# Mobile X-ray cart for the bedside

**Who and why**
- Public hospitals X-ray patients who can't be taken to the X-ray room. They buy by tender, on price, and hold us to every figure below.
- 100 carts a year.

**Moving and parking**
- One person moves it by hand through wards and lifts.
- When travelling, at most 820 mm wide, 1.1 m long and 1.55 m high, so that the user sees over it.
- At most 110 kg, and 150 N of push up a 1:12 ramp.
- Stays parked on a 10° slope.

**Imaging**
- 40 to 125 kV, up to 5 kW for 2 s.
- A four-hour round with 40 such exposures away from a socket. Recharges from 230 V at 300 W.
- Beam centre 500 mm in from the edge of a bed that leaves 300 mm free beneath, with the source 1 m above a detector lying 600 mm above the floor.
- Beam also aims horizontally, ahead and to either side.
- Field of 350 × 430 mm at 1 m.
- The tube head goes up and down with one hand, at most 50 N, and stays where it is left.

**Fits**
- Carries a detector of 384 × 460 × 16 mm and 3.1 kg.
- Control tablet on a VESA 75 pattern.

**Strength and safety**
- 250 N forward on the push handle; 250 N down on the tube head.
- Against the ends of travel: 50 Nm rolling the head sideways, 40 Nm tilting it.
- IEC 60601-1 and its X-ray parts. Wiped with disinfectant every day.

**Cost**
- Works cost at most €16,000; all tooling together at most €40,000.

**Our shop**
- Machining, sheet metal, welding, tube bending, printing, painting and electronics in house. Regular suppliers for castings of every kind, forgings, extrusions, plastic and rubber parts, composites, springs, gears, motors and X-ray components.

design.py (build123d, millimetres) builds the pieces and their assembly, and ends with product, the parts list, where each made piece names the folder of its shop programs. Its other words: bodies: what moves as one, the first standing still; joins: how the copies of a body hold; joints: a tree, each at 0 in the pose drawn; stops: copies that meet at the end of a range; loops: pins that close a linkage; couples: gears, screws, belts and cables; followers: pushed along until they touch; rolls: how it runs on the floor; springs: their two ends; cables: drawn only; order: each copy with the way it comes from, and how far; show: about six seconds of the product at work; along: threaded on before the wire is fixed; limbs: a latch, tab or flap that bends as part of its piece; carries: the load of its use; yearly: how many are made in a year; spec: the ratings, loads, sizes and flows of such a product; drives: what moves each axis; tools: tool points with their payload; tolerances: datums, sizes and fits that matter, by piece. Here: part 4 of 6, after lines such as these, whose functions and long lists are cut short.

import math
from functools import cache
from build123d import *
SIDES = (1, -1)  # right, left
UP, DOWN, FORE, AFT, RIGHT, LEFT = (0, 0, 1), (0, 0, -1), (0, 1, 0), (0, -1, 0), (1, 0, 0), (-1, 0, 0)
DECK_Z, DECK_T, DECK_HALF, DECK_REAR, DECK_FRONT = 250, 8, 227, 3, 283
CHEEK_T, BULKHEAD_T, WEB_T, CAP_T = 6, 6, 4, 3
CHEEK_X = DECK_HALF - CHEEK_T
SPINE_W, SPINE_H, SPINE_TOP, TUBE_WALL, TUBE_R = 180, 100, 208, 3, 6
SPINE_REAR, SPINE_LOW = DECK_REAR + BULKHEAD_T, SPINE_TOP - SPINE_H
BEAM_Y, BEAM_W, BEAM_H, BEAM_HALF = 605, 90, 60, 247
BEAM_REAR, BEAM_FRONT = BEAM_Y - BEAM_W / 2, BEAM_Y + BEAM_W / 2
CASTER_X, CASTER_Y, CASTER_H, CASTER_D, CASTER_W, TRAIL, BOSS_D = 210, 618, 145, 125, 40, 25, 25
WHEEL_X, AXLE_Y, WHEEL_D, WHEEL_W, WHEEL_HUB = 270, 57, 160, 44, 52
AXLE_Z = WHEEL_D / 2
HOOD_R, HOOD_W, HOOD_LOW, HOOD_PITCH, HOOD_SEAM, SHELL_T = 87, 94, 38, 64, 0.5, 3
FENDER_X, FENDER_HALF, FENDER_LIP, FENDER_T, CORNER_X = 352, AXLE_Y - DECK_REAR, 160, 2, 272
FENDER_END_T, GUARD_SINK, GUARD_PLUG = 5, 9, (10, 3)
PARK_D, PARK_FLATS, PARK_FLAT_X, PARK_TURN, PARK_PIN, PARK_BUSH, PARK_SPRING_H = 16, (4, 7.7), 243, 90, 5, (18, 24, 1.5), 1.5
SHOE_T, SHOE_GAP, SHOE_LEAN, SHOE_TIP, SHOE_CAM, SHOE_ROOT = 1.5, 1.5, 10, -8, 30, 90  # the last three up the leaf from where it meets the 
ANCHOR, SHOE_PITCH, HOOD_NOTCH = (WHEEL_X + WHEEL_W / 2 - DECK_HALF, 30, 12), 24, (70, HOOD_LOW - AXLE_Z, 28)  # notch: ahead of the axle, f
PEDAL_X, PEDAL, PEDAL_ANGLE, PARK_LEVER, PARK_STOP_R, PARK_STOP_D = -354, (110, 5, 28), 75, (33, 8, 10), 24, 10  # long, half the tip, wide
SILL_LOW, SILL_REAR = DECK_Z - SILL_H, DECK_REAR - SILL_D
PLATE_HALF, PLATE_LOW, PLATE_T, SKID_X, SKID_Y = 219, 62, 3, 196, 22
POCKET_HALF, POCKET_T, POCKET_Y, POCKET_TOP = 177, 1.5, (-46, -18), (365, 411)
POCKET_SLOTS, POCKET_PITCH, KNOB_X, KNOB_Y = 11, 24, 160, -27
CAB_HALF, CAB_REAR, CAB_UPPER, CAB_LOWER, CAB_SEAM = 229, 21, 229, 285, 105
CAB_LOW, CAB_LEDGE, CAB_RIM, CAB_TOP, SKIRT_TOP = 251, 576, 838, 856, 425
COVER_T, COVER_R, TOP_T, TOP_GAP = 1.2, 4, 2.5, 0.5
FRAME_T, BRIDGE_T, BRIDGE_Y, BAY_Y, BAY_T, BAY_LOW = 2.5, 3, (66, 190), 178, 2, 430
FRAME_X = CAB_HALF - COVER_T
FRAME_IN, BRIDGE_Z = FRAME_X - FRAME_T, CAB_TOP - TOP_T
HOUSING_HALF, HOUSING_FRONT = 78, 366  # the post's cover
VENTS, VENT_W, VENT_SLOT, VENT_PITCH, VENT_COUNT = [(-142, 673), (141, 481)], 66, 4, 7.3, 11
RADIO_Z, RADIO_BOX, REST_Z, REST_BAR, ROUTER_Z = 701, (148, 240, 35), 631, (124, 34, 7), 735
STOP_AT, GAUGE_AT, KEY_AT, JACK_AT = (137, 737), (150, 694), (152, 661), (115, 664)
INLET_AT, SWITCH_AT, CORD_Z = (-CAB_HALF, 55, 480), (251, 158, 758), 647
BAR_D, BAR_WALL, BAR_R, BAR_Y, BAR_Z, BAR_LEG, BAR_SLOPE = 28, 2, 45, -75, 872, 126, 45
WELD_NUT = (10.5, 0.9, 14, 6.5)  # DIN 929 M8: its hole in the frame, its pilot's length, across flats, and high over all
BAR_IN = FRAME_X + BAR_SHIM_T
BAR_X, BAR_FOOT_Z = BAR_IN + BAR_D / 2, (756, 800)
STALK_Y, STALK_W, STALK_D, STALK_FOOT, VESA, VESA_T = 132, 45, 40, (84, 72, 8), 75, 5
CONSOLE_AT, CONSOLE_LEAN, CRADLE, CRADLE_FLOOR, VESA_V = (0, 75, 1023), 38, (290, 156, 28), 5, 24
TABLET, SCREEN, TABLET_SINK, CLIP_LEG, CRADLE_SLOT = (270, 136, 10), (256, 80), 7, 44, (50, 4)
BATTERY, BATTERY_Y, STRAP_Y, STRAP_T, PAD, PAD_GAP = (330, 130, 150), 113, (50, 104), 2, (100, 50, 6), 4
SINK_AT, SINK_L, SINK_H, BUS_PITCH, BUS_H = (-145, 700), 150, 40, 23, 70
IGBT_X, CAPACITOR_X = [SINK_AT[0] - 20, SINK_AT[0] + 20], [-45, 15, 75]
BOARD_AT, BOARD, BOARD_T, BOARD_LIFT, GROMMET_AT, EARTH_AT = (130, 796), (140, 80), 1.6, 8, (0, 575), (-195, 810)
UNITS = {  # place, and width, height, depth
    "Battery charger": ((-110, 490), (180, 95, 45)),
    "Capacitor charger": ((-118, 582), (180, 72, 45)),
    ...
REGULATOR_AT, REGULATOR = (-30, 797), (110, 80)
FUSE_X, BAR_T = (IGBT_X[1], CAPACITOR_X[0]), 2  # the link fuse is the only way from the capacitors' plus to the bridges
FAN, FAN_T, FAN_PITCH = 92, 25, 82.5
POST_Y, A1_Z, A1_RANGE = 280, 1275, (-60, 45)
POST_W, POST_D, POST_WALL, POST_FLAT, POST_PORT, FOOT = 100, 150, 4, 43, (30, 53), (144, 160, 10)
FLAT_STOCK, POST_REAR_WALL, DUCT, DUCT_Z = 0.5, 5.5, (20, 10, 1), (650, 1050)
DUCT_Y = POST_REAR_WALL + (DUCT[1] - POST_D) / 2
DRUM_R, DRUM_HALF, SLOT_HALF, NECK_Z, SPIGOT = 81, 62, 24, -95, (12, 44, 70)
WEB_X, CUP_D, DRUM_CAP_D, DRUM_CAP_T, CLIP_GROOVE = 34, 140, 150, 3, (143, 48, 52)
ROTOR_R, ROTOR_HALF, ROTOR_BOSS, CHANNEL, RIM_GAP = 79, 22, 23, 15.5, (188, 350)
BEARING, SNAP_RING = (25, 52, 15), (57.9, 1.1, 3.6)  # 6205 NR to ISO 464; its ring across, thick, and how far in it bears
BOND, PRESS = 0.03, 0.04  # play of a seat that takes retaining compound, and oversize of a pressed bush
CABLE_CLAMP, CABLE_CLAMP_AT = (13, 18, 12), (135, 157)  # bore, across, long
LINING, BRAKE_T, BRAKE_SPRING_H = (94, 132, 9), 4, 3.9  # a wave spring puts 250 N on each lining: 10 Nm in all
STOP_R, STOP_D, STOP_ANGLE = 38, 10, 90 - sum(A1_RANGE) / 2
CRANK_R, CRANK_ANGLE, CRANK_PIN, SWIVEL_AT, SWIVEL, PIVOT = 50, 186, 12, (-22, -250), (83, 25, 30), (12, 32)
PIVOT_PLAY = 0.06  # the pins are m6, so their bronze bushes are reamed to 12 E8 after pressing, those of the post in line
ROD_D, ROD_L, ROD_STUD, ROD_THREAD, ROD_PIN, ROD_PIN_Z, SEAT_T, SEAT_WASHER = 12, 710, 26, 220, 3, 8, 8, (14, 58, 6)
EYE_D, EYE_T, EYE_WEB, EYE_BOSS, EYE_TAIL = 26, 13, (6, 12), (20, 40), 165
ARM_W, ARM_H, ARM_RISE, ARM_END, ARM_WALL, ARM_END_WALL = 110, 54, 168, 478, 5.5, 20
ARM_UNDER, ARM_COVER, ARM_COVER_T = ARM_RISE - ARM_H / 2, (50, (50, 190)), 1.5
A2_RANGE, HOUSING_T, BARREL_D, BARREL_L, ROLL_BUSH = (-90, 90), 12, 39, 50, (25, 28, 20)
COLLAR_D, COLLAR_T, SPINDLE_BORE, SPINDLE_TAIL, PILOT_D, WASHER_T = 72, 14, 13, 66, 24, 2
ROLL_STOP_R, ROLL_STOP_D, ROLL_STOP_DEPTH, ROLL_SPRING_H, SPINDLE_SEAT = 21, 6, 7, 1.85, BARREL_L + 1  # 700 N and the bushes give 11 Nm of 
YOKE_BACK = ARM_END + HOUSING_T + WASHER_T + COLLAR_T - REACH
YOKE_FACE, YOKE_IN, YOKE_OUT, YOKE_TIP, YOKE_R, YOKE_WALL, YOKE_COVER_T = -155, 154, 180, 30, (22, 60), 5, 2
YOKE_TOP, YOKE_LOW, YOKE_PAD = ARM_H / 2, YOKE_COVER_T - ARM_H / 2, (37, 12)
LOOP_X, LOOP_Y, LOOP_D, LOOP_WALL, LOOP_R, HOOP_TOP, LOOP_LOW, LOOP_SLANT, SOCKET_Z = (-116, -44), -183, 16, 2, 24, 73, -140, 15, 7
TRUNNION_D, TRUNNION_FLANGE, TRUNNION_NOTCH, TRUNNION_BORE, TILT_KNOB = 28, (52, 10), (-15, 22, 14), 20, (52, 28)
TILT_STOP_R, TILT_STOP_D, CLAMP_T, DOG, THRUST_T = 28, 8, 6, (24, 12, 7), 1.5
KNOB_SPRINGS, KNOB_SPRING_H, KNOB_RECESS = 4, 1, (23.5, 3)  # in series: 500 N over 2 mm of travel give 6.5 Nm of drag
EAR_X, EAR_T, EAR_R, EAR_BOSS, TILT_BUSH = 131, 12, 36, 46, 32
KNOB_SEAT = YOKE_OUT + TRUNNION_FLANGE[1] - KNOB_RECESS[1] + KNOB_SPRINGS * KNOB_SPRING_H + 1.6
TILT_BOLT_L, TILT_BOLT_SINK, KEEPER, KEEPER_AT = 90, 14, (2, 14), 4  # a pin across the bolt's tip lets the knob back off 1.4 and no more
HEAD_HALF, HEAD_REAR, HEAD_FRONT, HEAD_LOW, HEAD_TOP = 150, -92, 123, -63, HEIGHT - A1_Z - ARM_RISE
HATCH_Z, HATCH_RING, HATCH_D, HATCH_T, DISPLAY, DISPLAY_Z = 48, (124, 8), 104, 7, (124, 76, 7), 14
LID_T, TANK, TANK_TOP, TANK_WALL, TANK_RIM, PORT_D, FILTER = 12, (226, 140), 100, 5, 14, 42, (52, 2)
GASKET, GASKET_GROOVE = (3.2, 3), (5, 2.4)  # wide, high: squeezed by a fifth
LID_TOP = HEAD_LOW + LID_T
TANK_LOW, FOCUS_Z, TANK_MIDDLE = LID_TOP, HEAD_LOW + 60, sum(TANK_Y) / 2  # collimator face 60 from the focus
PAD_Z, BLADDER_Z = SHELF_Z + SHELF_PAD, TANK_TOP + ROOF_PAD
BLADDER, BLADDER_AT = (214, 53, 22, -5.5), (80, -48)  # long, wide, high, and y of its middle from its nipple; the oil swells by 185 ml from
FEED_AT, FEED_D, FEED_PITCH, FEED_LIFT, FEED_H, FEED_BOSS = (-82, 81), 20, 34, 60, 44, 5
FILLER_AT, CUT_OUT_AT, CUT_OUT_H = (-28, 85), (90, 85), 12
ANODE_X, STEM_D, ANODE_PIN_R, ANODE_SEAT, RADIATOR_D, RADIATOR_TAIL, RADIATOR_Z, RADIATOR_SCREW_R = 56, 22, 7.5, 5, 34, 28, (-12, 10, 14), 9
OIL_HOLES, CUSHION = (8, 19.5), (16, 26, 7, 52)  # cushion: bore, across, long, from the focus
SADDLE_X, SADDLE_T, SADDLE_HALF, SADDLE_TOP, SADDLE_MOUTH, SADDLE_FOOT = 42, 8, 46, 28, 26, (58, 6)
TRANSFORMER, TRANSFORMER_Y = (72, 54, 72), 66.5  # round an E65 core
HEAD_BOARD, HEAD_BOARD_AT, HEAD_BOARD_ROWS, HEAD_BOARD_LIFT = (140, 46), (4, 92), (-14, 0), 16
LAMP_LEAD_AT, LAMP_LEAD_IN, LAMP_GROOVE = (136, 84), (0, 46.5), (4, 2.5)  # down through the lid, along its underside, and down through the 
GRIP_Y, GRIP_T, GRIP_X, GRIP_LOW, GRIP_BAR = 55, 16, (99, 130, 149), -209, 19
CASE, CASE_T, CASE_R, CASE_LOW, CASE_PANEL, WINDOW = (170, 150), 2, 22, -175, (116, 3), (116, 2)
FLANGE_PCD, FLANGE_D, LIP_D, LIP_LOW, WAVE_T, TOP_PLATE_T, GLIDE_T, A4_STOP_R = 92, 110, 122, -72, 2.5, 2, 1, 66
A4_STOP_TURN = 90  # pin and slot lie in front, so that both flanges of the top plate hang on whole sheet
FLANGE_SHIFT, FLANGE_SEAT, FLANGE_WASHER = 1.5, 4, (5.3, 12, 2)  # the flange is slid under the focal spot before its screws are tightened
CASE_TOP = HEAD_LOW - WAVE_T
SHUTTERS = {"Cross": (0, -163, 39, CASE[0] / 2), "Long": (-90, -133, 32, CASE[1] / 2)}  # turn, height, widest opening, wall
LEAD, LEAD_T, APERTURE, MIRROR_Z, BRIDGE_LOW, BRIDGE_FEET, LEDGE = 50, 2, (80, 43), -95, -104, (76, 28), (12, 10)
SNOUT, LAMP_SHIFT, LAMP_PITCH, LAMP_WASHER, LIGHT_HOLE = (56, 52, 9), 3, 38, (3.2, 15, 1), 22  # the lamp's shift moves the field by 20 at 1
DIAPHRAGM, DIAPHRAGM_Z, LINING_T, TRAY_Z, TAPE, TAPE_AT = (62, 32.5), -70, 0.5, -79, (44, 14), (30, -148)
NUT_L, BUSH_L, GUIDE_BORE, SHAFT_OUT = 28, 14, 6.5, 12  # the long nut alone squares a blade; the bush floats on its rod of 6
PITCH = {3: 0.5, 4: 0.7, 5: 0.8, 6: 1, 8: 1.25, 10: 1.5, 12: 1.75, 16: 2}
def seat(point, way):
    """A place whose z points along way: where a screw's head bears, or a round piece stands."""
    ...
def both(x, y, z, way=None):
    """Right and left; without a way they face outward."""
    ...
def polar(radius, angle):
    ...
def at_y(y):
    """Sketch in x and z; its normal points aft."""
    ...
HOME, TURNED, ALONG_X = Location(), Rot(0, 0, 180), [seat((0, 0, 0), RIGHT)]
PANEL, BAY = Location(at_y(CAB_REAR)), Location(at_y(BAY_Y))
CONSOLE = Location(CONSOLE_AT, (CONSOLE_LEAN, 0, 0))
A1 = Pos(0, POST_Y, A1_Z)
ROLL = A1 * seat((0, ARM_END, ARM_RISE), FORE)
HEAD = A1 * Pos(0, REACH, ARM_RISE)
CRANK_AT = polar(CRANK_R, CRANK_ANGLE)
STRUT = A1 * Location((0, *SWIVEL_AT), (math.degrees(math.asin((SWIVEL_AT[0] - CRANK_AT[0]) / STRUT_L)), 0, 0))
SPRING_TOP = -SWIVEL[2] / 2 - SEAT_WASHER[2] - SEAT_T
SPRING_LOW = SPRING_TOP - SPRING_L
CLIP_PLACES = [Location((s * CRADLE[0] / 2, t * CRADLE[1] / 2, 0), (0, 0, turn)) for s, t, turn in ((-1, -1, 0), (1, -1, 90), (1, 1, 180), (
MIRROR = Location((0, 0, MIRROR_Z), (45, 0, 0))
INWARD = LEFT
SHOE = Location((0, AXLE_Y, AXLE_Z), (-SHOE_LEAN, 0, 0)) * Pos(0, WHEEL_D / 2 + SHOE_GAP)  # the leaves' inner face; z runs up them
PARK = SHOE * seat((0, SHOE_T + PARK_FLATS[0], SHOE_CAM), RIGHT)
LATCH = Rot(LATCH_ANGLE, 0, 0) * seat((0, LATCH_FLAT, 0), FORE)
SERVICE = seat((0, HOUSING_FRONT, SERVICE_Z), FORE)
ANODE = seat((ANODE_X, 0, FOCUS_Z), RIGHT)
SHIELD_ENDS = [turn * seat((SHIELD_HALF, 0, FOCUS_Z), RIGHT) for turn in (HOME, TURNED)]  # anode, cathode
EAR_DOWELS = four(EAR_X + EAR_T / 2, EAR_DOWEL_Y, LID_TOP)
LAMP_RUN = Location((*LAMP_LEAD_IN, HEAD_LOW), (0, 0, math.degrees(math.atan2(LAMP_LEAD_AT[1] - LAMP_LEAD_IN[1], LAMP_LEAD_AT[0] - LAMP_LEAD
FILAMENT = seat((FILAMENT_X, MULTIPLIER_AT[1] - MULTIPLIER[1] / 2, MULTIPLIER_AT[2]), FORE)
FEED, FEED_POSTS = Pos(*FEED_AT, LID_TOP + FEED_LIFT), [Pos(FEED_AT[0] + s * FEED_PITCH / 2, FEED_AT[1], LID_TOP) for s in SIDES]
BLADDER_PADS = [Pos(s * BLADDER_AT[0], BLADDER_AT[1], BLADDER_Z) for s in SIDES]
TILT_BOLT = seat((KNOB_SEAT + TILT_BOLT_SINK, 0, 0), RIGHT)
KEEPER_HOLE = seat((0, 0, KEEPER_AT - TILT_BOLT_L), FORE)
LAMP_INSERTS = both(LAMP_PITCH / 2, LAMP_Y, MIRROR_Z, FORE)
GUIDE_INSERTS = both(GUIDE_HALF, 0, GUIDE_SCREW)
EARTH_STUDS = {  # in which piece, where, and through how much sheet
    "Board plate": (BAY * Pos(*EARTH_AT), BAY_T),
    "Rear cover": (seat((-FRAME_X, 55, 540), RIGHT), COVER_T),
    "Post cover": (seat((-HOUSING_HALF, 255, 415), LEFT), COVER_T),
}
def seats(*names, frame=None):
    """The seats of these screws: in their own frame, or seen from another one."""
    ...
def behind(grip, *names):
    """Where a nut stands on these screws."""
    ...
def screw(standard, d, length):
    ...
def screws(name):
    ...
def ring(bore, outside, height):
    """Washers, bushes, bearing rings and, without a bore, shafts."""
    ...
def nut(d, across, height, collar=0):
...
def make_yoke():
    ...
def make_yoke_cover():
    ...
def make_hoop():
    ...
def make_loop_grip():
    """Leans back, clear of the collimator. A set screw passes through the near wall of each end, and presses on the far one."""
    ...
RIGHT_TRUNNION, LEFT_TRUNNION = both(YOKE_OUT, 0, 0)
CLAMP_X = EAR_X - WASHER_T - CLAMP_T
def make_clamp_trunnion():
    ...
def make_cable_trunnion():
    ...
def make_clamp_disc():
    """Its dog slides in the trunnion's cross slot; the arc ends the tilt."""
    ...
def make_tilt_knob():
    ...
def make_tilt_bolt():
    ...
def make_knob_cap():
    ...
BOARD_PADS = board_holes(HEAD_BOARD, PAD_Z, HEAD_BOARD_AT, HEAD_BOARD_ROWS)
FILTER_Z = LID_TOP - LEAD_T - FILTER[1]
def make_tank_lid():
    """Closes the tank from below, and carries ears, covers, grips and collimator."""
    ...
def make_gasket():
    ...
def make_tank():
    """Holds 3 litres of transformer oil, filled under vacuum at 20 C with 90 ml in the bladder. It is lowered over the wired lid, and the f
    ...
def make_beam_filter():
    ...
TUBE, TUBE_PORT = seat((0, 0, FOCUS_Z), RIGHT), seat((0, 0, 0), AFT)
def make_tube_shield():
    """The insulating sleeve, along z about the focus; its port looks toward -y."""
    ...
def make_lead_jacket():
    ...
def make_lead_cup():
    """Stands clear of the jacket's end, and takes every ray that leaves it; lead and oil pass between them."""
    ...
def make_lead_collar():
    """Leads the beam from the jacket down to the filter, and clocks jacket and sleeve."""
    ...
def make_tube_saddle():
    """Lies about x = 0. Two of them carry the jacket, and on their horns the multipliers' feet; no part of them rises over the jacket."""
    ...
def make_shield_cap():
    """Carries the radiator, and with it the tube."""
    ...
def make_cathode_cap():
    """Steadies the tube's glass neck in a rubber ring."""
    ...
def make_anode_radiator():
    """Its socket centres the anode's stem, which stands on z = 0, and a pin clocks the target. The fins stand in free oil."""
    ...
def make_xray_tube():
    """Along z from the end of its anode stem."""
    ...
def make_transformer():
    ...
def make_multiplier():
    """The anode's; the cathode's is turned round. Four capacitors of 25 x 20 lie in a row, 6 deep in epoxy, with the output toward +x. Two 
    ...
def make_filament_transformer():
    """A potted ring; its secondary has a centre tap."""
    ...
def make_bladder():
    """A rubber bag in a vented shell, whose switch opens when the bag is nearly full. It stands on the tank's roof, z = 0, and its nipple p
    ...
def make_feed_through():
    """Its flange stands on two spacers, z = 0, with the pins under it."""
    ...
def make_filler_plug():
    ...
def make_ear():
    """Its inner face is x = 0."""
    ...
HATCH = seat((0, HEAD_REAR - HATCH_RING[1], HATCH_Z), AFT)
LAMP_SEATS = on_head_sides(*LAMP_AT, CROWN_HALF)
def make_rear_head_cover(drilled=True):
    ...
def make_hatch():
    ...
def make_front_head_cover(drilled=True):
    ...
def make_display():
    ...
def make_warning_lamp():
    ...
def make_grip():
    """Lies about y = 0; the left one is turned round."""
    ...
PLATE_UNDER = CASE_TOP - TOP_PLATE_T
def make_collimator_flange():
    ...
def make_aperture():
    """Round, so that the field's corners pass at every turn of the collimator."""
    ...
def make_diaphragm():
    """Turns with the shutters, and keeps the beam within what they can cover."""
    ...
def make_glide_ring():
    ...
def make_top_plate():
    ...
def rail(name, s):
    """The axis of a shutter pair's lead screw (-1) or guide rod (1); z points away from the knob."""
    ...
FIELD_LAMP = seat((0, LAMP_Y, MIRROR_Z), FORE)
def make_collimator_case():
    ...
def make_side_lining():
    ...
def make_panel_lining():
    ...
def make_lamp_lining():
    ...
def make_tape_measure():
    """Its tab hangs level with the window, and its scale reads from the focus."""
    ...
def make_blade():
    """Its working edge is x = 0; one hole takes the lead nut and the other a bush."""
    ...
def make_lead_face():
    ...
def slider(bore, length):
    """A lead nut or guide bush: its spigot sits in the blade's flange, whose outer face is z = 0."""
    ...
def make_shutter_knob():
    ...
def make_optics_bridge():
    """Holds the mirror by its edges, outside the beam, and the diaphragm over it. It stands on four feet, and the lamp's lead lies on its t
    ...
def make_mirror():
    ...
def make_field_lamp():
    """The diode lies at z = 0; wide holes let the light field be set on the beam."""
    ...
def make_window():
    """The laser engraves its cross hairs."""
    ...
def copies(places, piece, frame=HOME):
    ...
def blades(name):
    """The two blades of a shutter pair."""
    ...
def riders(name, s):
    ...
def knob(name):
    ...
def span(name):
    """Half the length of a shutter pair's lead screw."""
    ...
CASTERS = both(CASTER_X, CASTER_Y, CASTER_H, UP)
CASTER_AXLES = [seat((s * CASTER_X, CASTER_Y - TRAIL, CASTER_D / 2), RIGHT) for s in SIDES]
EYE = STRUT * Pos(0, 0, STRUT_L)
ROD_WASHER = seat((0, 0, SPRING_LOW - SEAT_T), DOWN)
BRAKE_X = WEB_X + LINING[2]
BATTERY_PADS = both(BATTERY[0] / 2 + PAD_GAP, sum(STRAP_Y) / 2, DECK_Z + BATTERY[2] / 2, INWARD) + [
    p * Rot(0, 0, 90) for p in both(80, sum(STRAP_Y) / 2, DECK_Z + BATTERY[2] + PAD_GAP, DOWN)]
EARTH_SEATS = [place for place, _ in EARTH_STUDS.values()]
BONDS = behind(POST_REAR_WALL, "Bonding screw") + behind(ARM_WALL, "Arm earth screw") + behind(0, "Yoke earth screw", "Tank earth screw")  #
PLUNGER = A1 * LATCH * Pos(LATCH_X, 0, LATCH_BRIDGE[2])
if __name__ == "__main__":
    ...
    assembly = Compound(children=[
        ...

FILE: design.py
        seat((0, BEAM_FRONT - CAP_T, SPINE_TOP - SPINE_H / 2), FORE) * make_spine_cap(),  # Spine cap-1
        *copies([Location((s * SPINE_W / 2, BEAM_Y, SPINE_TOP - BEAM_H / 2), (0, 90 - s * 90, 0)) for s in SIDES], make_outrigger()),  # Outrigger
        *copies(both(BEAM_HALF - CAP_T, BEAM_Y, SPINE_TOP - BEAM_H / 2), make_outrigger_cap()),  # Outrigger cap
        *copies(CASTERS, make_caster_boss()),  # Caster boss
        make_rear_bulkhead(),  # Rear bulkhead-1
        *copies([Pos(SPINE_W / 2, SPINE_LOW), Pos(-CHEEK_X, SPINE_LOW)], make_front_bulkhead(), Location(at_y(DECK_FRONT))),  # Front bulkhead
        *copies([Pos(CHEEK_X), Pos(-DECK_HALF)], make_cheek()),  # Cheek
        make_saddle(),  # Saddle-1
        make_deck(),  # Deck-1
        make_rear_bumper(),  # Rear bumper-1
        make_rear_plate(),  # Rear plate-1
        Location(at_y(0)) * Pos(138, PLATE_LOW + 6) * make_rating_plate(),  # Rating plate-1
        *copies(both(SKID_X, SKID_Y, PLATE_LOW, DOWN), spacer(6, 10, 24, 8)),  # Skid stud
        *clinch_nuts("Rear plate"),  # Rear plate nut
        *copies(both(DECK_HALF, AXLE_Y, AXLE_Z), make_wheel_spacer()),  # Wheel spacer
        *copies(both(WHEEL_X - WHEEL_HUB / 2, AXLE_Y, AXLE_Z), ring(16.2, 30, WHEEL_HUB)),  # Wheel sleeve
        *copies(both(WHEEL_X, AXLE_Y, AXLE_Z), wheel(WHEEL_D, WHEEL_W, 30.1, WHEEL_HUB - 2)),  # Rear wheel
        *copies(both(CHEEK_X, AXLE_Y, AXLE_Z, INWARD), ring(17, 30, 3)),  # Axle washer
        *copies(both(CHEEK_X - 3, AXLE_Y, AXLE_Z, INWARD), nut(16, 24, 14.8, 4.8)),  # Axle nut
        Pos(DECK_HALF, AXLE_Y, AXLE_Z) * make_wheel_hood(),  # Wheel hood-1
        Pos(-DECK_HALF, AXLE_Y, AXLE_Z) * TURNED * make_left_wheel_hood(),  # Left wheel hood-1
        *copies(both(DECK_HALF, *tuple(PARK.position)[1:]), flanged_bush(PARK_D + 0.1, *PARK_BUSH, CHEEK_T)),  # Brake bush
        *copies([Location((s * DECK_HALF, 0, SHOE_ROOT + ANCHOR[1] / 2), (0, 90 - s * 90, 0)) for s in SIDES], make_shoe_anchor(), SHOE),  # Shoe anchor
        *copies([Pos(s * WHEEL_X) for s in SIDES], make_brake_shoe(), SHOE),  # Brake shoe
        PARK * Pos(0, 0, LEVER_Z[1] + PARK_LEVER[2]) * ring(PARK_D + 0.4, PARK_BUSH[1], PARK_SPRING_H),  # Pedal spring-1
        PARK * make_brake_shaft(),  # Brake shaft-1
        PARK * Pos(0, 0, PEDAL_X) * make_brake_pedal(),  # Brake pedal-1
        *copies([Pos(0, 0, z) for z in LEVER_Z], make_stop_lever(), PARK),  # Stop lever
        *copies([Pos(*polar(PARK_STOP_R, PEDAL_ANGLE), z) for z in (LEVER_Z[0] + PARK_LEVER[2] - 20, LEVER_Z[1])], dowel(PARK_STOP_D, 20), PARK),  # Pedal stop pin
        *copies([p * Pos(0, 0, -14) for p in PARK_PINS], ring(PARK_PIN - 2, PARK_PIN, 28), PARK),  # Pedal pin
        *copies([Pos(0, AXLE_Y) * turn * Pos(DECK_HALF) for turn in (HOME, TURNED)], make_fender()),  # Fender
        *copies([Pos(0, AXLE_Y, AXLE_Z) * turn * Pos(GUARD_X) for turn in (HOME, TURNED)], make_fender_end()),  # Fender end
        *copies([Pos(0, AXLE_Y, AXLE_Z) * turn * Pos(GUARD_X) for turn in (HOME, TURNED)], make_wheel_guard()),  # Wheel guard
        *copies([p * Pos(0, 0, GUARD_SINK - GUARD_PLUG[1]) for p in seats("Guard screw")], ring(0, GUARD_PLUG[0] + 0.4, GUARD_PLUG[1])),  # Guard plug
        *copies([CORNER, CORNER * Rot(0, 180, 0)], make_bumper_corner()),  # Bumper corner
        *copies(both(FENDER_X, AXLE_Y, AXLE_Z), make_hub_cap()),  # Hub cap
        BUMPER * make_front_bumper(),  # Front bumper-1
        *copies(seats("Bumper screw"), revolved((4.2, 0), (8, 0), (8, -1.6), (6, -1.6), (6, -18), (4.2, -18))),  # Bumper sleeve
        *copies([Pos(BEAM_HALF, BEAM_Y, SPINE_TOP), Pos(-BEAM_HALF, BEAM_Y, SPINE_TOP) * TURNED], make_end_buffer()),  # End buffer
        *copies(CASTERS, make_caster_stem()),  # Caster stem
        *copies(CASTERS, make_caster_fork()),  # Caster fork
        *copies(CASTER_AXLES, wheel(CASTER_D, CASTER_W, 10.1, CASTER_W + 2)),  # Caster wheel
        make_grid_pocket(),  # Grid pocket-1
        make_detector_pocket(),  # Detector pocket-1
        Location((0, sum(POCKET_Y) / 2, DECK_Z + POCKET_T), (0, 0, 90)) * pad(280, 20, 5),  # Pocket pad-1
        *clinch_nuts("Detector pocket"),  # Detector pocket nut
        *copies(both(KNOB_X, KNOB_Y, SILL_LOW, DOWN), make_pocket_knob()),  # Pocket knob
        make_right_frame(),  # Right frame-1
        make_left_frame(),  # Left frame-1
        make_bridge(),  # Bridge-1
        make_board_plate(),  # Board plate-1
        *clinch_nuts("Right frame"),  # Right frame nut
        *clinch_nuts("Left frame"),  # Left frame nut
        *clinch_nuts("Bridge"),  # Bridge nut
        *clinch_nuts("Board plate"),  # Board plate nut
        *copies([p * seat((0, 0, FRAME_IN - BAR_IN - BAR_D), DOWN) for p in seats("Bar screw")], make_weld_nut()),  # Weld nut
        *copies([Pos(FRAME_X), Pos(-BAR_IN)], make_bar_shim()),  # Bar shim
        Pos(0, BATTERY_Y, DECK_Z) * make_battery(),  # Battery-1
        make_battery_strap(),  # Battery strap-1
        *copies(BATTERY_PADS, pad(*PAD)),  # Battery pad
        BAY * Pos(*UNITS["Battery charger"][0]) * make_unit("Battery charger"),  # Battery charger-1
        BAY * Pos(*UNITS["Capacitor charger"][0]) * make_unit("Capacitor charger"),  # Capacitor charger-1
        BAY * Pos(*UNITS["Converter"][0]) * make_unit("Converter"),  # Converter-1
        BAY * Pos(*UNITS["Contactor"][0]) * make_unit("Contactor"),  # Contactor-1
        BAY * Pos(*UNITS["Fuse holder"][0]) * make_unit("Fuse holder"),  # Fuse holder-1
        BAY * Pos(*UNITS["Terminal strip"][0]) * make_unit("Terminal strip"),  # Terminal strip-1
        BAY * Pos(*UNITS["Resonant capacitor"][0]) * make_unit("Resonant capacitor"),  # Resonant capacitor-1
        BAY * Pos(*UNITS["Current transformer"][0]) * make_unit("Current transformer"),  # Current transformer-1
        BAY * Pos(*SINK_AT) * make_heat_sink(),  # Heat sink-1
        *copies([Pos(x, SINK_AT[1], SINK_H) for x in IGBT_X], make_igbt(), BAY),  # IGBT module
        *copies([Pos(x, SINK_AT[1] + BUS_PITCH / 2) for x in CAPACITOR_X], make_capacitor(), BAY),  # Capacitor
        BAY * Pos(0, SINK_AT[1], BUS_H) * make_bus_bar(),  # Bus bar-1
        BAY * Pos(0, SINK_AT[1] + BUS_PITCH, BUS_H) * make_bank_bar(),  # Bank bar-1
        BAY * Pos(0, SINK_AT[1] + BUS_PITCH, BUS_H) * make_bridge_bar(),  # Bridge bar-1
        BAY * Pos(0, SINK_AT[1] + BUS_PITCH, BUS_H + BAR_T) * make_link_fuse(),  # Link fuse-1
        *copies([p * Pos(0, 0, -BOARD_T - BOARD_LIFT - BAY_T) for p in seats("Board screw")], ring(3, 4.2, BOARD_LIFT + BAY_T), BAY),  # Board standoff
        BAY * Pos(*BOARD_AT, BOARD_LIFT) * make_control_board(),  # Control board-1
        BAY * Pos(*REGULATOR_AT, BOARD_LIFT) * make_regulator_board(),  # Regulator board-1
        *copies([place * Pos(0, 0, -t) for place, t in EARTH_STUDS.values()], ring(0, 5, 16)),  # Earth stud
        *copies(EARTH_SEATS, ring(5.3, 10, 1)),  # Earth lock washer
        *copies([p * Pos(0, 0, 1) for p in EARTH_SEATS], ring(5.3, 10, 1.6)),  # Earth lug
        *copies([p * Pos(0, 0, 2.6) for p in EARTH_SEATS], nut(5, 8, 4.7)),  # Earth nut
        *copies(BONDS, ring(4.3, 8, 0.8)),  # Bonding lug
        *copies([p * Pos(0, 0, 0.8) for p in BONDS[:2]], nut(4, 7, 3.2, 1.8)),  # Bonding nut
        BAY * Pos(*GROMMET_AT) * grommet(16, 22, BAY_T),  # Plate grommet-1
        seat((0, STALK_Y, BRIDGE_Z - BRIDGE_T), DOWN) * grommet(10, 16, BRIDGE_T),  # Bridge grommet-1
        seat((0, POST_Y - POST_D / 2, GROMMET_AT[1]), AFT) * grommet(16, 22, POST_REAR_WALL),  # Post grommet-1
        make_rear_cover(),  # Rear cover-1
        make_skirt(),  # Skirt-1
        make_right_cover(),  # Right cover-1
        make_left_cover(),  # Left cover-1
        *copies([Pos(HOUSING_HALF), Pos(-FRAME_X)], make_front_cover()),  # Front cover
        make_post_cover(),  # Post cover-1
        *clinch_nuts("Post cover"),  # Post cover nut
        SERVICE * make_service_cover(),  # Service cover-1
        make_top_cap(),  # Top cap-1
        make_post_collar(),  # Post collar-1
        PANEL * Pos(0, RADIO_Z) * make_radio_cover(),  # Radio cover-1
        PANEL * Pos(0, REST_Z, RADIO_BOX[2]) * make_detector_rest(),  # Detector rest-1
        PANEL * Pos(0, ROUTER_Z) * make_router(),  # Router-1
        PANEL * Pos(*STOP_AT) * make_stop_plate(),  # Stop plate-1
        PANEL * Pos(*STOP_AT, 3) * make_stop_button(),  # Stop button-1
        PANEL * seat((*STOP_AT, -COVER_T), DOWN) * make_contact_block(),  # Contact block-1
        PANEL * Pos(*GAUGE_AT) * make_gauge(),  # Gauge-1
        PANEL * Pos(*GAUGE_AT) * make_gauge_lens(),  # Gauge lens-1
        PANEL * Pos(*KEY_AT) * make_key_switch(),  # Power switch-1
        PANEL * seat((*KEY_AT, -COVER_T), DOWN) * nut(19, 22, 3),  # Switch nut-1
        PANEL * Pos(*JACK_AT) * make_jack(),  # Jack-1
        PANEL * Pos(*JACK_AT) * make_jack_plate(),  # Jack plate-1
        PANEL * seat((*JACK_AT, -COVER_T), DOWN) * nut(8, 13, 4),  # Jack nut-1
        *copies([p * Pos(0, 0, -8 - FAN_T) for p in seats("Fan screw")], ring(3, 4.2, 8), PANEL),  # Fan standoff
        PANEL * seat((*VENTS[0], -8), DOWN) * make_fan(),  # Fan-1
        seat(INLET_AT, LEFT) * make_mains_inlet(),  # Mains inlet-1
        *copies(behind(3 + COVER_T, "Inlet screw"), nut(3, 5.5, 2.4, 1.6)),  # Inlet nut
        make_push_bar(),  # Push bar-1
        *copies([Pos(x, 0, BAR_FOOT_Z[0]) for x in (BAR_IN, -BAR_IN - BAR_D)], make_bar_foot()),  # Bar foot
        Pos(*SWITCH_AT) * make_switch_holder(),  # Switch holder-1
        Pos(*SWITCH_AT) * make_hand_switch(),  # Hand switch-1
        seat((CAB_HALF, SWITCH_AT[1], CORD_Z), RIGHT) * grommet(5, 10, COVER_T),  # Cord grommet-1
        Pos(0, STALK_Y, CAB_TOP) * make_stalk_foot(),  # Stalk foot-1
        Pos(0, STALK_Y, STALK_LOW) * make_stalk(),  # Stalk-1
        Location(at_y(STALK_Y - STALK_D / 2)) * Pos(0, STALK_LOW) * make_stalk_strip(),  # Stalk strip-1
        VESA_UNDER * make_vesa_plate(),  # Vesa plate-1
        VESA_UNDER * Pos(0, CRADLE_LEAD_V, VESA_T + CRADLE_FLOOR) * grommet(16, 26, VESA_T + CRADLE_FLOOR),  # Console grommet-1
        CONSOLE * make_cradle(),  # Cradle-1
        CONSOLE * Pos(0, 0, -TABLET_SINK) * make_tablet(),  # Tablet-1
        CONSOLE * Pos(0, 0, TABLET[2] - TABLET_SINK - 1) * make_screen(),  # Screen-1
        *copies(CLIP_PLACES, make_corner_clip(), CONSOLE),  # Corner clip
        CONSOLE * Pos(0, CRADLE[1] / 2) * make_tablet_tab(),  # Tablet tab-1
        Pos(0, POST_Y, DECK_Z) * make_post_foot(),  # Post foot-1
        POST * make_post(),  # Post-1
        Pos(0, POST_Y + DUCT_Y, DUCT_Z[0]) * make_cable_duct(),  # Cable duct-1
        A1 * make_drum(),  # Drum-1
        A1 * make_slot_cover(),  # Slot cover-1
        A1 * make_cable_guide(),  # Cable guide-1
        *copies(GUIDE_INSERTS, insert(4, 8), A1),  # Guide insert
        A1 * LATCH * make_latch_bridge(),  # Latch bridge-1
        PLUNGER * make_latch_body(),  # Latch body-1
        PLUNGER * make_latch_pin(),  # Latch pin-1
        *copies(both(DRUM_HALF, 0, 0), make_drum_cap(), A1),  # Drum cap
        *copies(both(ROTOR_BOSS, 0, 0), make_outer_ring(), A1),  # Outer ring
        *copies(both(ROTOR_BOSS, 0, 0), ring(BEARING[0], 33.6, BEARING[2]), A1),  # Inner ring
        *copies([p * Pos(0, 0, -8) for p in PIVOT_SEATS], ring(PIVOT[0] + PIVOT_PLAY, PIVOT[0] + 2 + PRESS, 8), A1),  # Pivot bush
        *copies(PIVOT_SEATS, ring(0, 20, 0.6), A1),  # Pivot cap
        *copies([p * Pos(0, 0, -PIVOT[1] - 0.5) for p in PIVOT_SEATS], make_pivot_pin(), A1),  # Pivot pin
        STRUT * make_swivel_block(),  # Swivel block-1
        *copies([seat((0, 0, SPRING_TOP), DOWN), Pos(0, 0, SPRING_LOW)], make_spring_seat(), STRUT),  # Spring seat
        STRUT * Pos(0, 0, SPRING_LOW) * make_balance_spring(),  # Balance spring-1
        *copies([Pos(0, 0, SPRING_TOP + SEAT_T), ROD_WASHER], ring(*SEAT_WASHER), STRUT),  # Rod washer
        *copies([ROD_WASHER * Pos(0, 0, SEAT_WASHER[2] + k * 10.8) for k in range(2)], nut(ROD_D, 18, 10.8), STRUT),  # Rod nut
        EYE * Pos(0, 0, ROD_TOP) * make_spring_rod(),  # Spring rod-1
        EYE * make_rod_eye(),  # Rod eye-1
        EYE * seat((0, -EYE_BOSS[0] / 2, ROD_TOP - ROD_PIN_Z), FORE) * ring(ROD_PIN - 1.2, ROD_PIN, EYE_BOSS[0]),  # Rod pin-1
        EYE * seat((-6, 0, 0), RIGHT) * ring(CRANK_PIN + PIVOT_PLAY, CRANK_PIN + 2 + PRESS, 12),  # Eye bush-1
        A1 * make_arm(),  # Arm-1
        A1 * make_arm_cover(),  # Arm cover-1
        A1 * Pos(0, CABLE_CLAMP_AT[0], ARM_UNDER) * make_cable_clamp(),  # Cable clamp-1
        *copies([Rot(sum(RIM_GAP) / 2 - 270, 0, 0) * turn for turn in (HOME, TURNED)], make_rim_strip(), A1),  # Rim strip
        A1 * ARM_PLUG * revolved((0, 1), (6, 1), (6, 0), (4.2, 0), (4.2, -ARM_WALL), (0, -ARM_WALL)),  # Arm plug-1
        A1 * ALONG_X[0] * make_shaft(),  # Shaft-1
        A1 * ALONG_X[0] * make_key(),  # Key-1
        A1 * seat((-20, *CRANK_AT), RIGHT) * dowel(CRANK_PIN, 40),  # Crank pin-1
        A1 * seat((-32.5, *polar(STOP_R, STOP_ANGLE)), RIGHT) * dowel(STOP_D, 65),  # Arm stop pin-1
        *copies(both(WEB_X, 0, 0), ring(*LINING), A1),  # Brake lining
        *copies(both(BRAKE_X, 0, 0), make_brake_plate(), A1),  # Brake plate
        *copies(both(BRAKE_X + BRAKE_T, 0, 0), ring(21, 32, BRAKE_SPRING_H), A1),  # Brake spring
        *copies(both(BRAKE_X + BRAKE_T + BRAKE_SPRING_H, 0, 0), ring_nut(20, 32, 6), A1),  # Brake nut
        ROLL * make_roll_housing(),  # Roll housing-1
        *copies([p * Pos(0, 0, -8) for p in ROLL_DOWELS], dowel(5, 16), ROLL),  # Housing dowel
        *copies([Pos(0, 0, HOUSING_T - ROLL_BUSH[2]), Pos(0, 0, -BARREL_L)], ring(ROLL_BUSH[0] + 0.06, ROLL_BUSH[1] + PRESS, ROLL_BUSH[2]), ROLL),  # Roll bush
        ROLL * make_spindle(),  # Spindle-1
        ROLL * Pos(0, -ROLL_STOP_R, HOUSING_T - ROLL_STOP_DEPTH + 1) * dowel(ROLL_STOP_D, 20),  # Roll stop pin-1
        *copies([Pos(0, 0, HOUSING_T), Pos(0, 0, -BARREL_L - WASHER_T)], ring(25.4, 35, WASHER_T), ROLL),  # Roll friction washer
        ROLL * seat((0, 0, -BARREL_L - WASHER_T), DOWN) * make_roll_washer(),  # Roll washer-1
        ROLL * seat((0, 0, -BARREL_L - 2 * WASHER_T), DOWN) * disc_spring(20.4, 40, ROLL_SPRING_H, 1),  # Roll spring-1
        ROLL * seat((0, 0, ROLL_NUT_Z), DOWN) * ring_nut(20, 32, 6),  # Roll nut-1
        HEAD * make_yoke(),  # Yoke-1

        HEAD * seat((0, YOKE_BACK + 5, 0), FORE) * ring(SPINDLE_BORE, PILOT_D + 0.4, YOKE_PAD[1] - 5),  # Yoke grommet-1
        HEAD * make_yoke_cover(),  # Yoke cover-1
        HEAD * Pos(LOOP_X[0], LOOP_Y) * make_hoop(),  # Hoop-1
        HEAD * Pos(LOOP_X[0], LOOP_Y) * make_loop_grip(),  # Loop grip-1
        HEAD * RIGHT_TRUNNION * make_clamp_trunnion(),  # Clamp trunnion-1
        HEAD * LEFT_TRUNNION * make_cable_trunnion(),  # Cable trunnion-1
        HEAD * seat((-EAR_X, 0, 0), LEFT) * ring(14, TRUNNION_BORE + 0.4, 10),  # Trunnion grommet-1
        HEAD * seat((CLAMP_X, 0, 0), RIGHT) * make_clamp_disc(),  # Clamp disc-1
        *copies([seat((x - WASHER_T, 0, 0), RIGHT) for x in (YOKE_IN, EAR_X)], ring(28.4, EAR_BOSS, WASHER_T), HEAD),  # Tilt friction washer
        HEAD * seat((WASHER_T - YOKE_IN, 0, 0), LEFT) * ring(28.4, EAR_BOSS, THRUST_T),  # Tilt thrust washer-1
        *copies(in_series(RIGHT_TRUNNION * Pos(0, 0, TRUNNION_FLANGE[1] - KNOB_RECESS[1]), KNOB_SPRINGS, KNOB_SPRING_H), disc_spring(8.2, 23, KNOB_SPRING_H, 0.7), HEAD),  # Knob spring
        HEAD * seat((KNOB_SEAT, 0, 0), LEFT) * ring(8.4, 16, 1.6),  # Tilt washer-1
        HEAD * seat((KNOB_SEAT, 0, 0), RIGHT) * make_tilt_knob(),  # Tilt knob-1
        HEAD * TILT_BOLT * make_tilt_bolt(),  # Tilt bolt-1
        HEAD * TILT_BOLT * KEEPER_HOLE * Pos(0, 0, -KEEPER[1] / 2) * ring(KEEPER[0] - 0.8, *KEEPER),  # Keeper pin-1
        HEAD * seat((KNOB_SEAT + TILT_KNOB[1], 0, 0), RIGHT) * make_knob_cap(),  # Knob cap-1
        HEAD * make_tank_lid(),  # Tank lid-1
        HEAD * Pos(0, 0, LID_TOP - GASKET_GROOVE[1]) * make_gasket(),  # Gasket-1
        HEAD * make_tank(),  # Tank-1
        HEAD * Pos(0, 0, FILTER_Z) * make_beam_filter(),  # Beam filter-1
        HEAD * make_lead_collar(),  # Lead collar-1
        HEAD * TUBE * make_tube_shield(),  # Tube shield-1
        HEAD * TUBE * make_lead_jacket(),  # Lead jacket-1
        *copies([HOME, TURNED], make_lead_cup(), HEAD),  # Lead cup
        *copies([Pos(s * SADDLE_X) for s in SIDES], make_tube_saddle(), HEAD),  # Tube saddle
        HEAD * SHIELD_ENDS[0] * make_shield_cap(),  # Shield cap-1
        HEAD * SHIELD_ENDS[1] * make_cathode_cap(),  # Cathode cap-1
        HEAD * seat((-CUSHION[3], 0, FOCUS_Z), LEFT) * ring(CUSHION[0] - 0.4, CUSHION[1] + 0.4, CUSHION[2]),  # Tube cushion-1
        HEAD * ANODE * make_anode_radiator(),  # Anode radiator-1
        HEAD * ANODE * Pos(0, ANODE_PIN_R, -5) * dowel(3, 10),  # Anode pin-1
        HEAD * Pos(*LAMP_LEAD_AT, LID_TOP) * flanged_bush(3.4, 8.3, 12, 2, 4),  # Lid grommet-1
        HEAD * LAMP_RUN * Location((90.5, 0, -0.5), (0, 0, 90)) * pad(114, 10, 0.5),  # Groove cover-1
        HEAD * seat((ANODE_X, 0, FOCUS_Z), LEFT) * make_xray_tube(),  # X-ray tube-1
        HEAD * FILAMENT * make_filament_transformer(),  # Filament transformer-1
        HEAD * Pos(0, TRANSFORMER_Y, LID_TOP) * make_transformer(),  # Transformer-1
        *copies([HOME, TURNED], make_multiplier(), HEAD),  # Multiplier
        HEAD * BLADDER_PADS[0] * make_bladder(),  # Bladder-1
        HEAD * seat((*BLADDER_AT, TANK_TOP - TANK_WALL), DOWN) * nut(10, 16, 5),  # Bladder nut-1
        *copies(FEED_POSTS, spacer(4, 7, FEED_LIFT, 6, 8), HEAD),  # Feed spacer
        HEAD * FEED * make_feed_through(),  # Feed-through-1
        HEAD * Pos(*FILLER_AT, PAD_Z) * make_filler_plug(),  # Filler plug-1
        HEAD * Pos(*CUT_OUT_AT, PAD_Z) * spacer(4, 16, CUT_OUT_H, 4.5),  # Thermal cut-out-1
        *copies([turn * Pos(EAR_X) for turn in (HOME, TURNED)], make_ear(), HEAD),  # Ear
        *copies([p * Pos(0, 0, -8) for p in EAR_DOWELS], dowel(5, 16), HEAD),  # Ear dowel
        *copies(both(EAR_X, 0, 0), ring(TRUNNION_D + 0.06, TILT_BUSH + PRESS, 20), HEAD),  # Tilt bush
        HEAD * seat((CLAMP_X + 0.5, 0, TILT_STOP_R), RIGHT) * dowel(TILT_STOP_D, 18),  # Tilt stop pin-1
        *copies(BOARD_PADS, spacer(3, 5.5, HEAD_BOARD_LIFT, 6, 6), HEAD),  # Board spacer
        HEAD * Pos(*HEAD_BOARD_AT, PAD_Z + HEAD_BOARD_LIFT) * make_head_board(),  # Head board-1
        HEAD * make_rear_head_cover(),  # Rear head cover-1
        HEAD * make_front_head_cover(),  # Front head cover-1
        HEAD * HATCH * make_hatch(),  # Hatch-1
        HEAD * seat((0, HEAD_FRONT - 9 - DISPLAY[2], DISPLAY_Z), FORE) * make_display(),  # Display-1
        *copies(LAMP_SEATS, make_warning_lamp(), HEAD),  # Warning lamp
        *copies([p * seat((0, 0, -SHELL_T), DOWN) for p in LAMP_SEATS], nut(16, 19, 3), HEAD),  # Lamp nut
        *copies([Pos(0, GRIP_Y) * turn for turn in (HOME, TURNED)], make_grip(), HEAD),  # Grip
        HEAD * make_collimator_flange(),  # Collimator flange-1
        *copies([p * Pos(0, 0, -FLANGE_WASHER[2]) for p in seats("Flange screw")], ring(*FLANGE_WASHER), HEAD),  # Flange washer
        HEAD * Pos(0, 0, HEAD_LOW - LEAD_T) * make_aperture(),  # Aperture-1
        HEAD * seat((*LAMP_LEAD_IN, LIP_LOW), DOWN) * flanged_bush(3.4, 8.3, 12, 2, 8),  # Flange grommet-1
        HEAD * Pos(0, 0, CASE_TOP) * ring(FLANGE_D + 1, FLANGE_D + 10, WAVE_T),  # Wave spring-1
        HEAD * Pos(0, 0, PLATE_UNDER - GLIDE_T) * make_glide_ring(),  # Glide ring-1
        HEAD * Pos(*polar(A4_STOP_R, A4_STOP_TURN), PLATE_UNDER) * dowel(5, 12),  # Collimator stop pin-1
        HEAD * make_top_plate(),  # Top plate-1
        *clinch_nuts("Top plate"),  # Top plate nut
        HEAD * make_collimator_case(),  # Collimator case-1
        *copies([HOME, TURNED], make_side_lining(), HEAD),  # Side lining
        HEAD * make_panel_lining(),  # Panel lining-1
        HEAD * make_lamp_lining(),  # Lamp lining-1
        HEAD * seat((TAPE_AT[0], CASE[1] / 2, TAPE_AT[1]), FORE) * make_tape_measure(),  # Tape measure-1
        HEAD * make_optics_bridge(),  # Optics bridge-1
        HEAD * Pos(0, 0, DIAPHRAGM_Z) * make_diaphragm(),  # Diaphragm-1
        HEAD * MIRROR * make_mirror(),  # Mirror-1
        HEAD * FIELD_LAMP * make_field_lamp(),  # Field lamp-1
        *copies(LAMP_INSERTS, insert(3, 6), HEAD),  # Lamp insert
        *copies([p * Pos(0, 0, SNOUT[2]) for p in LAMP_INSERTS], ring(*LAMP_WASHER), HEAD),  # Lamp washer
        HEAD * make_window(),  # Window-1
        *copies(blades("Cross") + blades("Long"), make_blade(), HEAD),  # Blade
        *copies(blades("Cross") + blades("Long"), make_lead_face(), HEAD),  # Lead face
        *copies(riders("Cross", 1) + riders("Long", 1), slider(GUIDE_BORE, BUSH_L), HEAD),  # Guide bush
        *copies(riders("Cross", -1), slider(10.1, NUT_L), HEAD),  # Cross nut
        *copies(riders("Long", -1), slider(10.1, NUT_L), HEAD),  # Long nut
        HEAD * rail("Cross", -1) * Pos(0, 0, -span("Cross")) * ring(6 + BOND, 10, 2 * span("Cross")),  # Cross lead screw-1
        HEAD * rail("Long", -1) * Pos(0, 0, -span("Long")) * ring(6 + BOND, 10, 2 * span("Long")),  # Long lead screw-1
        HEAD * rail("Cross", -1) * Pos(0, 0, -CASE[0] / 2 - SHAFT_OUT) * ring(0, 6, 179),  # Cross shaft-1
        HEAD * rail("Long", -1) * Pos(0, 0, -CASE[1] / 2 - SHAFT_OUT) * ring(0, 6, 162),  # Long shaft-1
        HEAD * rail("Cross", 1) * Pos(0, 0, -CASE[0] / 2) * ring(0, 6, 168),  # Cross rod-1
        HEAD * rail("Long", 1) * Pos(0, 0, -CASE[1] / 2) * ring(0, 6, 151),  # Long rod-1
        *copies([knob(n) for n in SHUTTERS], make_shutter_knob(), HEAD),  # Shutter knob
        *copies([knob(n) * Pos(0, 0, -0.7) for n in SHUTTERS], ring(6.4, 12, 0.7), HEAD),  # Knob washer
        *copies([knob(n) * seat((8, 0, 4), RIGHT) for n in SHUTTERS], screw("ISO4026", 4, 5), HEAD),  # Knob screw
        *screws("Rear bumper screw"),  # Rear bumper screw
        *screws("Rear plate screw"),  # Rear plate screw
        *screws("Axle bolt"),  # Axle bolt
        *screws("Hood screw"),  # Hood screw
        *screws("Corner screw"),  # Corner screw
        *screws("Guard screw"),  # Guard screw
        *screws("Hub cap screw"),  # Hub cap screw
        *screws("Bumper screw"),  # Bumper screw
        *screws("Buffer screw"),  # Buffer screw
        *screws("Frame screw"),  # Frame screw
        *screws("Strap screw"),  # Strap screw
        *screws("Battery screw"),  # Battery screw
        *screws("Foot screw"),  # Foot screw
        *screws("Port screw"),  # Port screw
        *screws("Shell screw"),  # Shell screw
        *screws("Cover screw"),  # Cover screw
        *screws("Top screw"),  # Top screw
        *screws("Collar screw"),  # Collar screw
        *screws("Bar screw"),  # Bar screw
        *screws("Holder screw"),  # Holder screw
        *screws("Inlet screw"),  # Inlet screw
        *screws("Stalk screw"),  # Stalk screw
        *screws("Cradle screw"),  # Cradle screw
        *screws("Clip screw"),  # Clip screw
        *screws("Radio cover screw"),  # Radio cover screw
        *screws("Router screw"),  # Router screw
        *screws("Rest screw"),  # Rest screw
        *screws("Gauge screw"),  # Gauge screw
        *screws("Fan screw"),  # Fan screw
        *screws("Unit screw"),  # Unit screw
        *screws("Capacitor screw"),  # Capacitor screw
        *screws("Sink screw"),  # Sink screw
        *screws("Module screw"),  # Module screw
        *screws("Bus screw"),  # Bus screw
        *screws("Output screw"),  # Output screw
        *screws("Board screw"),  # Board screw
        *screws("Spigot screw"),  # Spigot screw
        *screws("Bonding screw"),  # Bonding screw
        *screws("Housing screw"),  # Housing screw
        *screws("Yoke screw"),  # Yoke screw
        *screws("Yoke cover screw"),  # Yoke cover screw
        *screws("Hoop screw"),  # Hoop screw
        *screws("Loop screw"),  # Loop screw
        *screws("Trunnion screw"),  # Trunnion screw
        *screws("Tank screw"),  # Tank screw
        *screws("Ear screw"),  # Ear screw
        *screws("Shield screw"),  # Shield screw
        *screws("Jacket screw"),  # Jacket screw
        *screws("Anode screw"),  # Anode screw
        *screws("Filament screw"),  # Filament screw
        *screws("Transformer screw"),  # Transformer screw
        *screws("Multiplier screw"),  # Multiplier screw
        *screws("Head board screw"),  # Head board screw
        *screws("Rear head screw"),  # Rear head screw
        *screws("Front head screw"),  # Front head screw
        *screws("Hatch screw"),  # Hatch screw
        *screws("Display screw"),  # Display screw
        *screws("Grip screw"),  # Grip screw
        *screws("Flange screw"),  # Flange screw
        *screws("Case screw"),  # Case screw
        *screws("Bridge screw"),  # Bridge screw
        *screws("Field lamp screw"),  # Field lamp screw
        *screws("Window screw"),  # Window screw
        *screws("Service screw"),  # Service screw
        *screws("Latch screw"),  # Latch screw
        *screws("Arm cover screw"),  # Arm cover screw
        *screws("Arm earth screw"),  # Arm earth screw
        *screws("Yoke earth screw"),  # Yoke earth screw
        *screws("Tank earth screw"),  # Tank earth screw
        *screws("Cup screw"),  # Cup screw
        *screws("Cap screw"),  # Cap screw
        *screws("Radiator screw"),  # Radiator screw
        *screws("Feed screw"),  # Feed screw
        *screws("Shoe screw"),  # Shoe screw
        *screws("Guide screw"),  # Guide screw
        *screws("Cable clamp screw"),  # Cable clamp screw
    ])


# ------------------------------------------------------------------ product
WHITE, BLACK, DARK, GREY, SILVER = "#e2e4e2 paint", "#1c1d1c paint", "#4b4e4c paint", "#6f736f paint", "#b9bcba paint"
WHITE_PLASTIC, DARK_PLASTIC, LEAD_GREY = "#e2e4e2 plastic", "#4b4e4c plastic", "#5c6066 paint"
STEEL, SHEET, TURNING, ALU, PROFILE, CAST, PRINTED, POM = "mild steel S235", "steel DC01", "steel C45", "aluminium 6061-T6", "aluminium 6063-T6", "aluminium A356", "PA12", "acetal (POM)"
TOUGH = "alloy steel 42CrMo4"


def made(material, finish, count=1, **more):
    return {"count": count, "material": material, "finish": finish, **more}


def bought(name, count=1, finish=None, material=None, grams=None, **more):
    known = {"finish": finish, "material": material, "grams": grams}
    return {"count": count, "bought": name, **{k: v for k, v in known.items() if v}, **more}


def thread(male, d, start, end, spots=((0, 0),), pitch=None):
    return [{"male": male, "d": d, "pitch": pitch or PITCH[d], "from": [*spot, start], "to": [*spot, end]} for spot in spots]


REAR_WHEEL, CASTER = "wheel 160 x 44, polyurethane, two sealed ball bearings, 200 kg", "swivel caster 125 x 40 with total lock, M12 stem, 100 kg"
GAUGE, TABLET_PC, STOP = "battery gauge 48 V, green bars", "medical tablet PC 45 W with 24 V dock connector", "emergency stop button 22 mm, latching, two NC contacts 24 V 6 A"
LEAD_SCREW = {n: f"right and left hand lead screw set 10 x {LEAD}, {2 * span(n):.0f} long, with two nuts {NUT_L} long" for n in SHUTTERS}
LINING_STUFF = dict(finish="#5a4632 plastic", material="bakelite")  # resin-bonded friction material with a coefficient of 0.35
BUSH_STUFF = dict(finish="#d9cfa3 plastic", material=POM)
SPRING_STUFF = dict(finish="blackened steel", material="spring steel")
PIN_STUFF = dict(finish="steel", material="bearing steel 100Cr6")
RUBBER_STUFF = dict(finish="black rubber", material="rubber EPDM")
SHOULDER_BEARING, LATCH_UNIT = "ball bearing 6205-2RS NR with snap ring, 25 x 52 x 15", "index plunger with rest position, M16 x 1.5, hardened pin 8, stroke 10"
RING_NUT, DISC_SPRING = "self-locking ring nut KM4, M20 x 1", "disc spring DIN 2093 C 40 x 20.4 x 1, free height 2.3"

PIECES = {
    "frame": {
        "Spine": made(PROFILE, BLACK), "Spine cap": made(ALU, BLACK), "Outrigger": made(PROFILE, BLACK, 2), "Outrigger cap": made(ALU, BLACK, 2),
        "Caster boss": made(ALU, BLACK, 2), "Rear bulkhead": made(ALU, BLACK), "Front bulkhead": made(ALU, BLACK, 2), "Cheek": made(ALU, BLACK, 2),
        "Saddle": made("aluminium 5052-H32", BLACK), "Deck": made(ALU, BLACK), "Rear bumper": made(POM, DARK_PLASTIC), "Rear plate": made(STEEL, DARK),
        "Rating plate": made("aluminium 5052-H32", DARK), "Wheel spacer": made("free-cutting steel 11SMnPb30", "zinc steel", 2),
        "Skid stud": bought("hexagon spacer M6 x 24 with stud", 2, "chrome", "stainless steel 304", threads=thread(True, 6, 0, -8)),
        "Wheel sleeve": bought(REAR_WHEEL, 2, "zinc steel", "bearing steel 100Cr6", 200),
        "Axle washer": bought("ISO7089 M16", 2), "Axle nut": bought("ISO7040 M16", 2),
        "Fender": made("aluminium 5052-H32", DARK, 2), "Fender end": made(ALU, DARK, 2), "Wheel hood": made("PC-ABS", DARK_PLASTIC), "Left wheel hood": made("PC-ABS", DARK_PLASTIC),
        "Guard plug": bought("blanking plug for a 10 hole", 8, "#4b4e4c rubber", "rubber EPDM"), "Brake bush": bought("flanged plain bush 16 x 18 x 7.5", 2, **BUSH_STUFF),
        "Shoe anchor": made(ALU, BLACK, 2), "Brake shoe": made("spring steel", "blackened steel", 2),
        "Pedal spring": bought("wave spring 24 x 16.4, free height 3, 60 N a mm", 1, **SPRING_STUFF),
        "Wheel guard": made(POM, DARK_PLASTIC, 2), "Bumper corner": made(POM, DARK_PLASTIC, 2), "Hub cap": made(POM, DARK_PLASTIC, 2),
        "Front bumper": made(POM, "#1c1d1c plastic"), "Bumper sleeve": bought("flanged compression limiter M8 x 18", 2, "zinc steel", STEEL), "End buffer": made(PRINTED, BLACK, 2),
        "Caster stem": bought(CASTER, 2, "zinc steel", STEEL, 120, threads=thread(True, 12, 0, 20)),
        "Grid pocket": made(SHEET, GREY), "Detector pocket": made(SHEET, GREY), "Pocket pad": bought("self-adhesive rubber strip 280 x 20 x 5", 1, **RUBBER_STUFF),
        "Pocket knob": bought("cone knob 44 with M5 x 60 stud", 2, "black plastic", "PA6-GF30", 35, threads=thread(True, 5, -40, -60)),
        "Right frame": made(SHEET, "zinc steel"), "Left frame": made(SHEET, "zinc steel"), "Bridge": made(SHEET, "zinc steel"), "Board plate": made(SHEET, "zinc steel"),
        "Weld nut": bought("weld nut DIN 929 M8", 4, "zinc steel", STEEL, threads=thread(False, 8, -WELD_NUT[1], WELD_NUT[3] - WELD_NUT[1])), "Bar shim": made(SHEET, "zinc steel", 2),
        "Battery": bought("LiFePO4 battery 48 V 20 Ah, 160 A for 2 s, with protection board, thermistor and RS-485 port", 1, "#24364f plastic", "ABS V0", 9500),
        "Battery strap": made(SHEET, "zinc steel"), "Battery pad": bought("self-adhesive foam pad 100 x 50 x 6", 4, "black rubber", "foam"),
        "Battery charger": bought("medical battery charger 230 V to 54 V 300 W, cased", 1, "aluminium", ALU, 1100),
        "Capacitor charger": bought("isolating converter 48 V to 320 V, 6 kW for 2 s, with soft start and discharge resistor, cased", 1, "aluminium", ALU, 1400),
        "Converter": bought("medical isolating DC converter 48 V to 24 V 150 W, cased", 1, "aluminium", ALU, 400),
        "Contactor": bought("DC contactor 48 V 150 A, coil 24 V", 1, "black plastic", "PBT-GF30 V0", 350),
        "Fuse holder": bought("fuse block 58 V with a slow 100 A fuse and branch fuses of 10 A and 5 A", 1, "black plastic", "PBT-GF30 V0", 70),
        "Terminal strip": bought("terminal strip, 12 poles, 500 V 30 A, with earth bar and cable clamp", 1, "grey plastic", "PA6 V0", 80),
        "Resonant capacitor": bought("polypropylene capacitor 1 uF 1000 V 40 A, cased", 1, "#c9b98a plastic", "PBT-GF30 V0", 90),
        "Current transformer": bought("current transformer 1:200, 60 A, cased", 1, "black plastic", "PBT-GF30 V0", 45),
        "Link fuse": bought("semiconductor fuse 25 A 500 V DC with bolted tags", 1, "#e9e6dc plastic", "glass", 35),
        "Heat sink": made(PROFILE, "black anodised aluminium"),
        "IGBT module": bought("IGBT half bridge 600 V 100 A, 34 mm case, with isolated gate driver and desaturation trip", 2, "#e9e6dc plastic", "PBT-GF30 V0", 180, threads=thread(False, 5, 30, 20, [(0, k * BUS_PITCH) for k in (-1, 0, 1)])),
        "Capacitor": bought("electrolytic capacitor 1000 uF 400 V with screw terminals and foot clamp", 3, "black plastic", ALU, 220, threads=thread(False, 5, BUS_H, BUS_H - 10, [(0, s * BUS_PITCH / 2) for s in SIDES])),
        **{f"{name} bar": made("copper", "tin") for name in ("Bus", "Bank", "Bridge")},
        "Board standoff": bought("STANDOFF M3x10", 12), "Control board": made("FR4", "green"), "Regulator board": made("FR4", "green"),
        **{f"{wall} grommet": bought("grommet 16 for a 22 hole", 1, **RUBBER_STUFF) for wall in ("Plate", "Post")}, "Bridge grommet": bought("grommet 10 for a 16 hole", 1, **RUBBER_STUFF),
        "Earth stud": bought("STUD M5x16", 3), "Earth lock washer": bought("serrated lock washer DIN 6798 A M5", 3, "zinc steel", "spring steel"),
        "Earth lug": bought("ring lug M5", 3, "tin", "copper"), "Earth nut": bought("ISO4032 M5", 3),
        "Bonding lug": bought("serrated ring lug M4", 4, "tin", "copper"), "Bonding nut": bought("ISO10511 M4", 2),
        "Rear cover": made(SHEET, WHITE), "Skirt": made(SHEET, WHITE), "Right cover": made("aluminium 5052-H32", WHITE), "Left cover": made("aluminium 5052-H32", WHITE),
        "Front cover": made("aluminium 5052-H32", WHITE, 2), "Post cover": made("aluminium 5052-H32", WHITE), "Service cover": made("aluminium 5052-H32", WHITE), "Top cap": made("ABS V0", "#e2e4e2 plastic"), "Post collar": made(PRINTED, WHITE),
        "Radio cover": made(PRINTED, WHITE), "Detector rest": made(PRINTED, WHITE), "Stop plate": made("ABS", "#e2e4e2 plastic"), "Jack plate": made("ABS", "#e2e4e2 plastic"),
        "Router": bought("wireless access point 24 V 6 W", 1, "grey plastic", "ABS", 180, threads=thread(False, 3, 0, 7, [(35, 0), (-35, 0)])),
        "Stop button": bought("head of an " + STOP, 1, "#d0566a plastic", "PA6", 25, threads=thread(True, 22, 0, -16, pitch=1)),
        "Contact block": bought("contact block of an " + STOP, 1, "black plastic", "PA6 V0", 40, threads=thread(False, 22, 0, 14, pitch=1)),
        "Gauge": bought(GAUGE, 1, "#e2e4e2 plastic", "ABS", 20, threads=thread(False, 3, 0, 5.8, [(26, 0), (-26, 0)])),
        "Gauge lens": bought(GAUGE, 1, "#5e9a35 plastic", "PC", 1),
        "Power switch": bought("key switch 19 mm, 48 V 5 A", 1, "stainless steel", "stainless steel 304", 35, threads=thread(True, 19, 0, -16, pitch=1)),
        "Switch nut": bought("panel nut M19 x 1", 1, "nickel", "brass C360", threads=thread(False, 19, 0, 3, pitch=1)),
        "Jack": bought("JACK 5.5x2.1", 1, "black plastic"), "Jack nut": bought("ISO4035 M8x1"),
        "Fan standoff": bought("STANDOFF M3x8", 4, WHITE), "Fan": bought("fan 92 x 25, 24 V 2 W", 1, "black plastic", "PBT-GF30 V0", 90),
        "Mains inlet": bought("mains inlet IEC 60320 C14 with two fuses 4 A and filter", 1, "black plastic", "PA6 V0", 45), "Inlet nut": bought("ISO10511 M3", 2),
        "Push bar": made(STEEL, BLACK), "Bar foot": made(STEEL, BLACK, 2), "Switch holder": made(PRINTED, DARK),
        "Hand switch": bought("two-stage exposure hand switch 24 V with 3 m coiled cord", 1, "#3c3f3d plastic", "ABS", 60),
        "Cord grommet": bought("strain relief grommet 5 for a 10 hole", 1, **RUBBER_STUFF),
        "Stalk foot": made(ALU, BLACK), "Stalk": made(PROFILE, BLACK), "Stalk strip": made("aluminium 5052-H32", "aluminium"), "Vesa plate": made(ALU, BLACK),
        "Console grommet": bought("grommet 16 for a 26 hole, 10 thick", 1, **RUBBER_STUFF),
        "Cradle": made(PRINTED, SILVER), "Corner clip": made(PRINTED, BLACK, 4), "Tablet tab": made(PRINTED, WHITE),
        "Tablet": bought(TABLET_PC, 1, "#d4d6d4 paint", ALU, 650), "Screen": bought(TABLET_PC, 1, "#0e0f10 plastic", "glass", 50),
        "Post foot": made(STEEL, "zinc steel"), "Post": made(PROFILE, WHITE), "Drum": made(CAST, WHITE), "Drum cap": made(POM, "#444746 plastic", 2),
        "Slot cover": made("aluminium 5052-H32", WHITE), "Outer ring": bought(SHOULDER_BEARING, 2, **PIN_STUFF),
        "Cable duct": bought("cable duct 20 x 10, 400 long", 1, "grey plastic", "PVC"), "Latch bridge": made(ALU, WHITE),
        "Cable guide": made(PRINTED, "white plastic"), "Guide insert": bought("INSERT M4x8", 2),
        "Latch body": bought(LATCH_UNIT, 1, "blackened steel", STEEL, threads=thread(True, 16, 0, -LATCH_THREAD, pitch=1.5)),
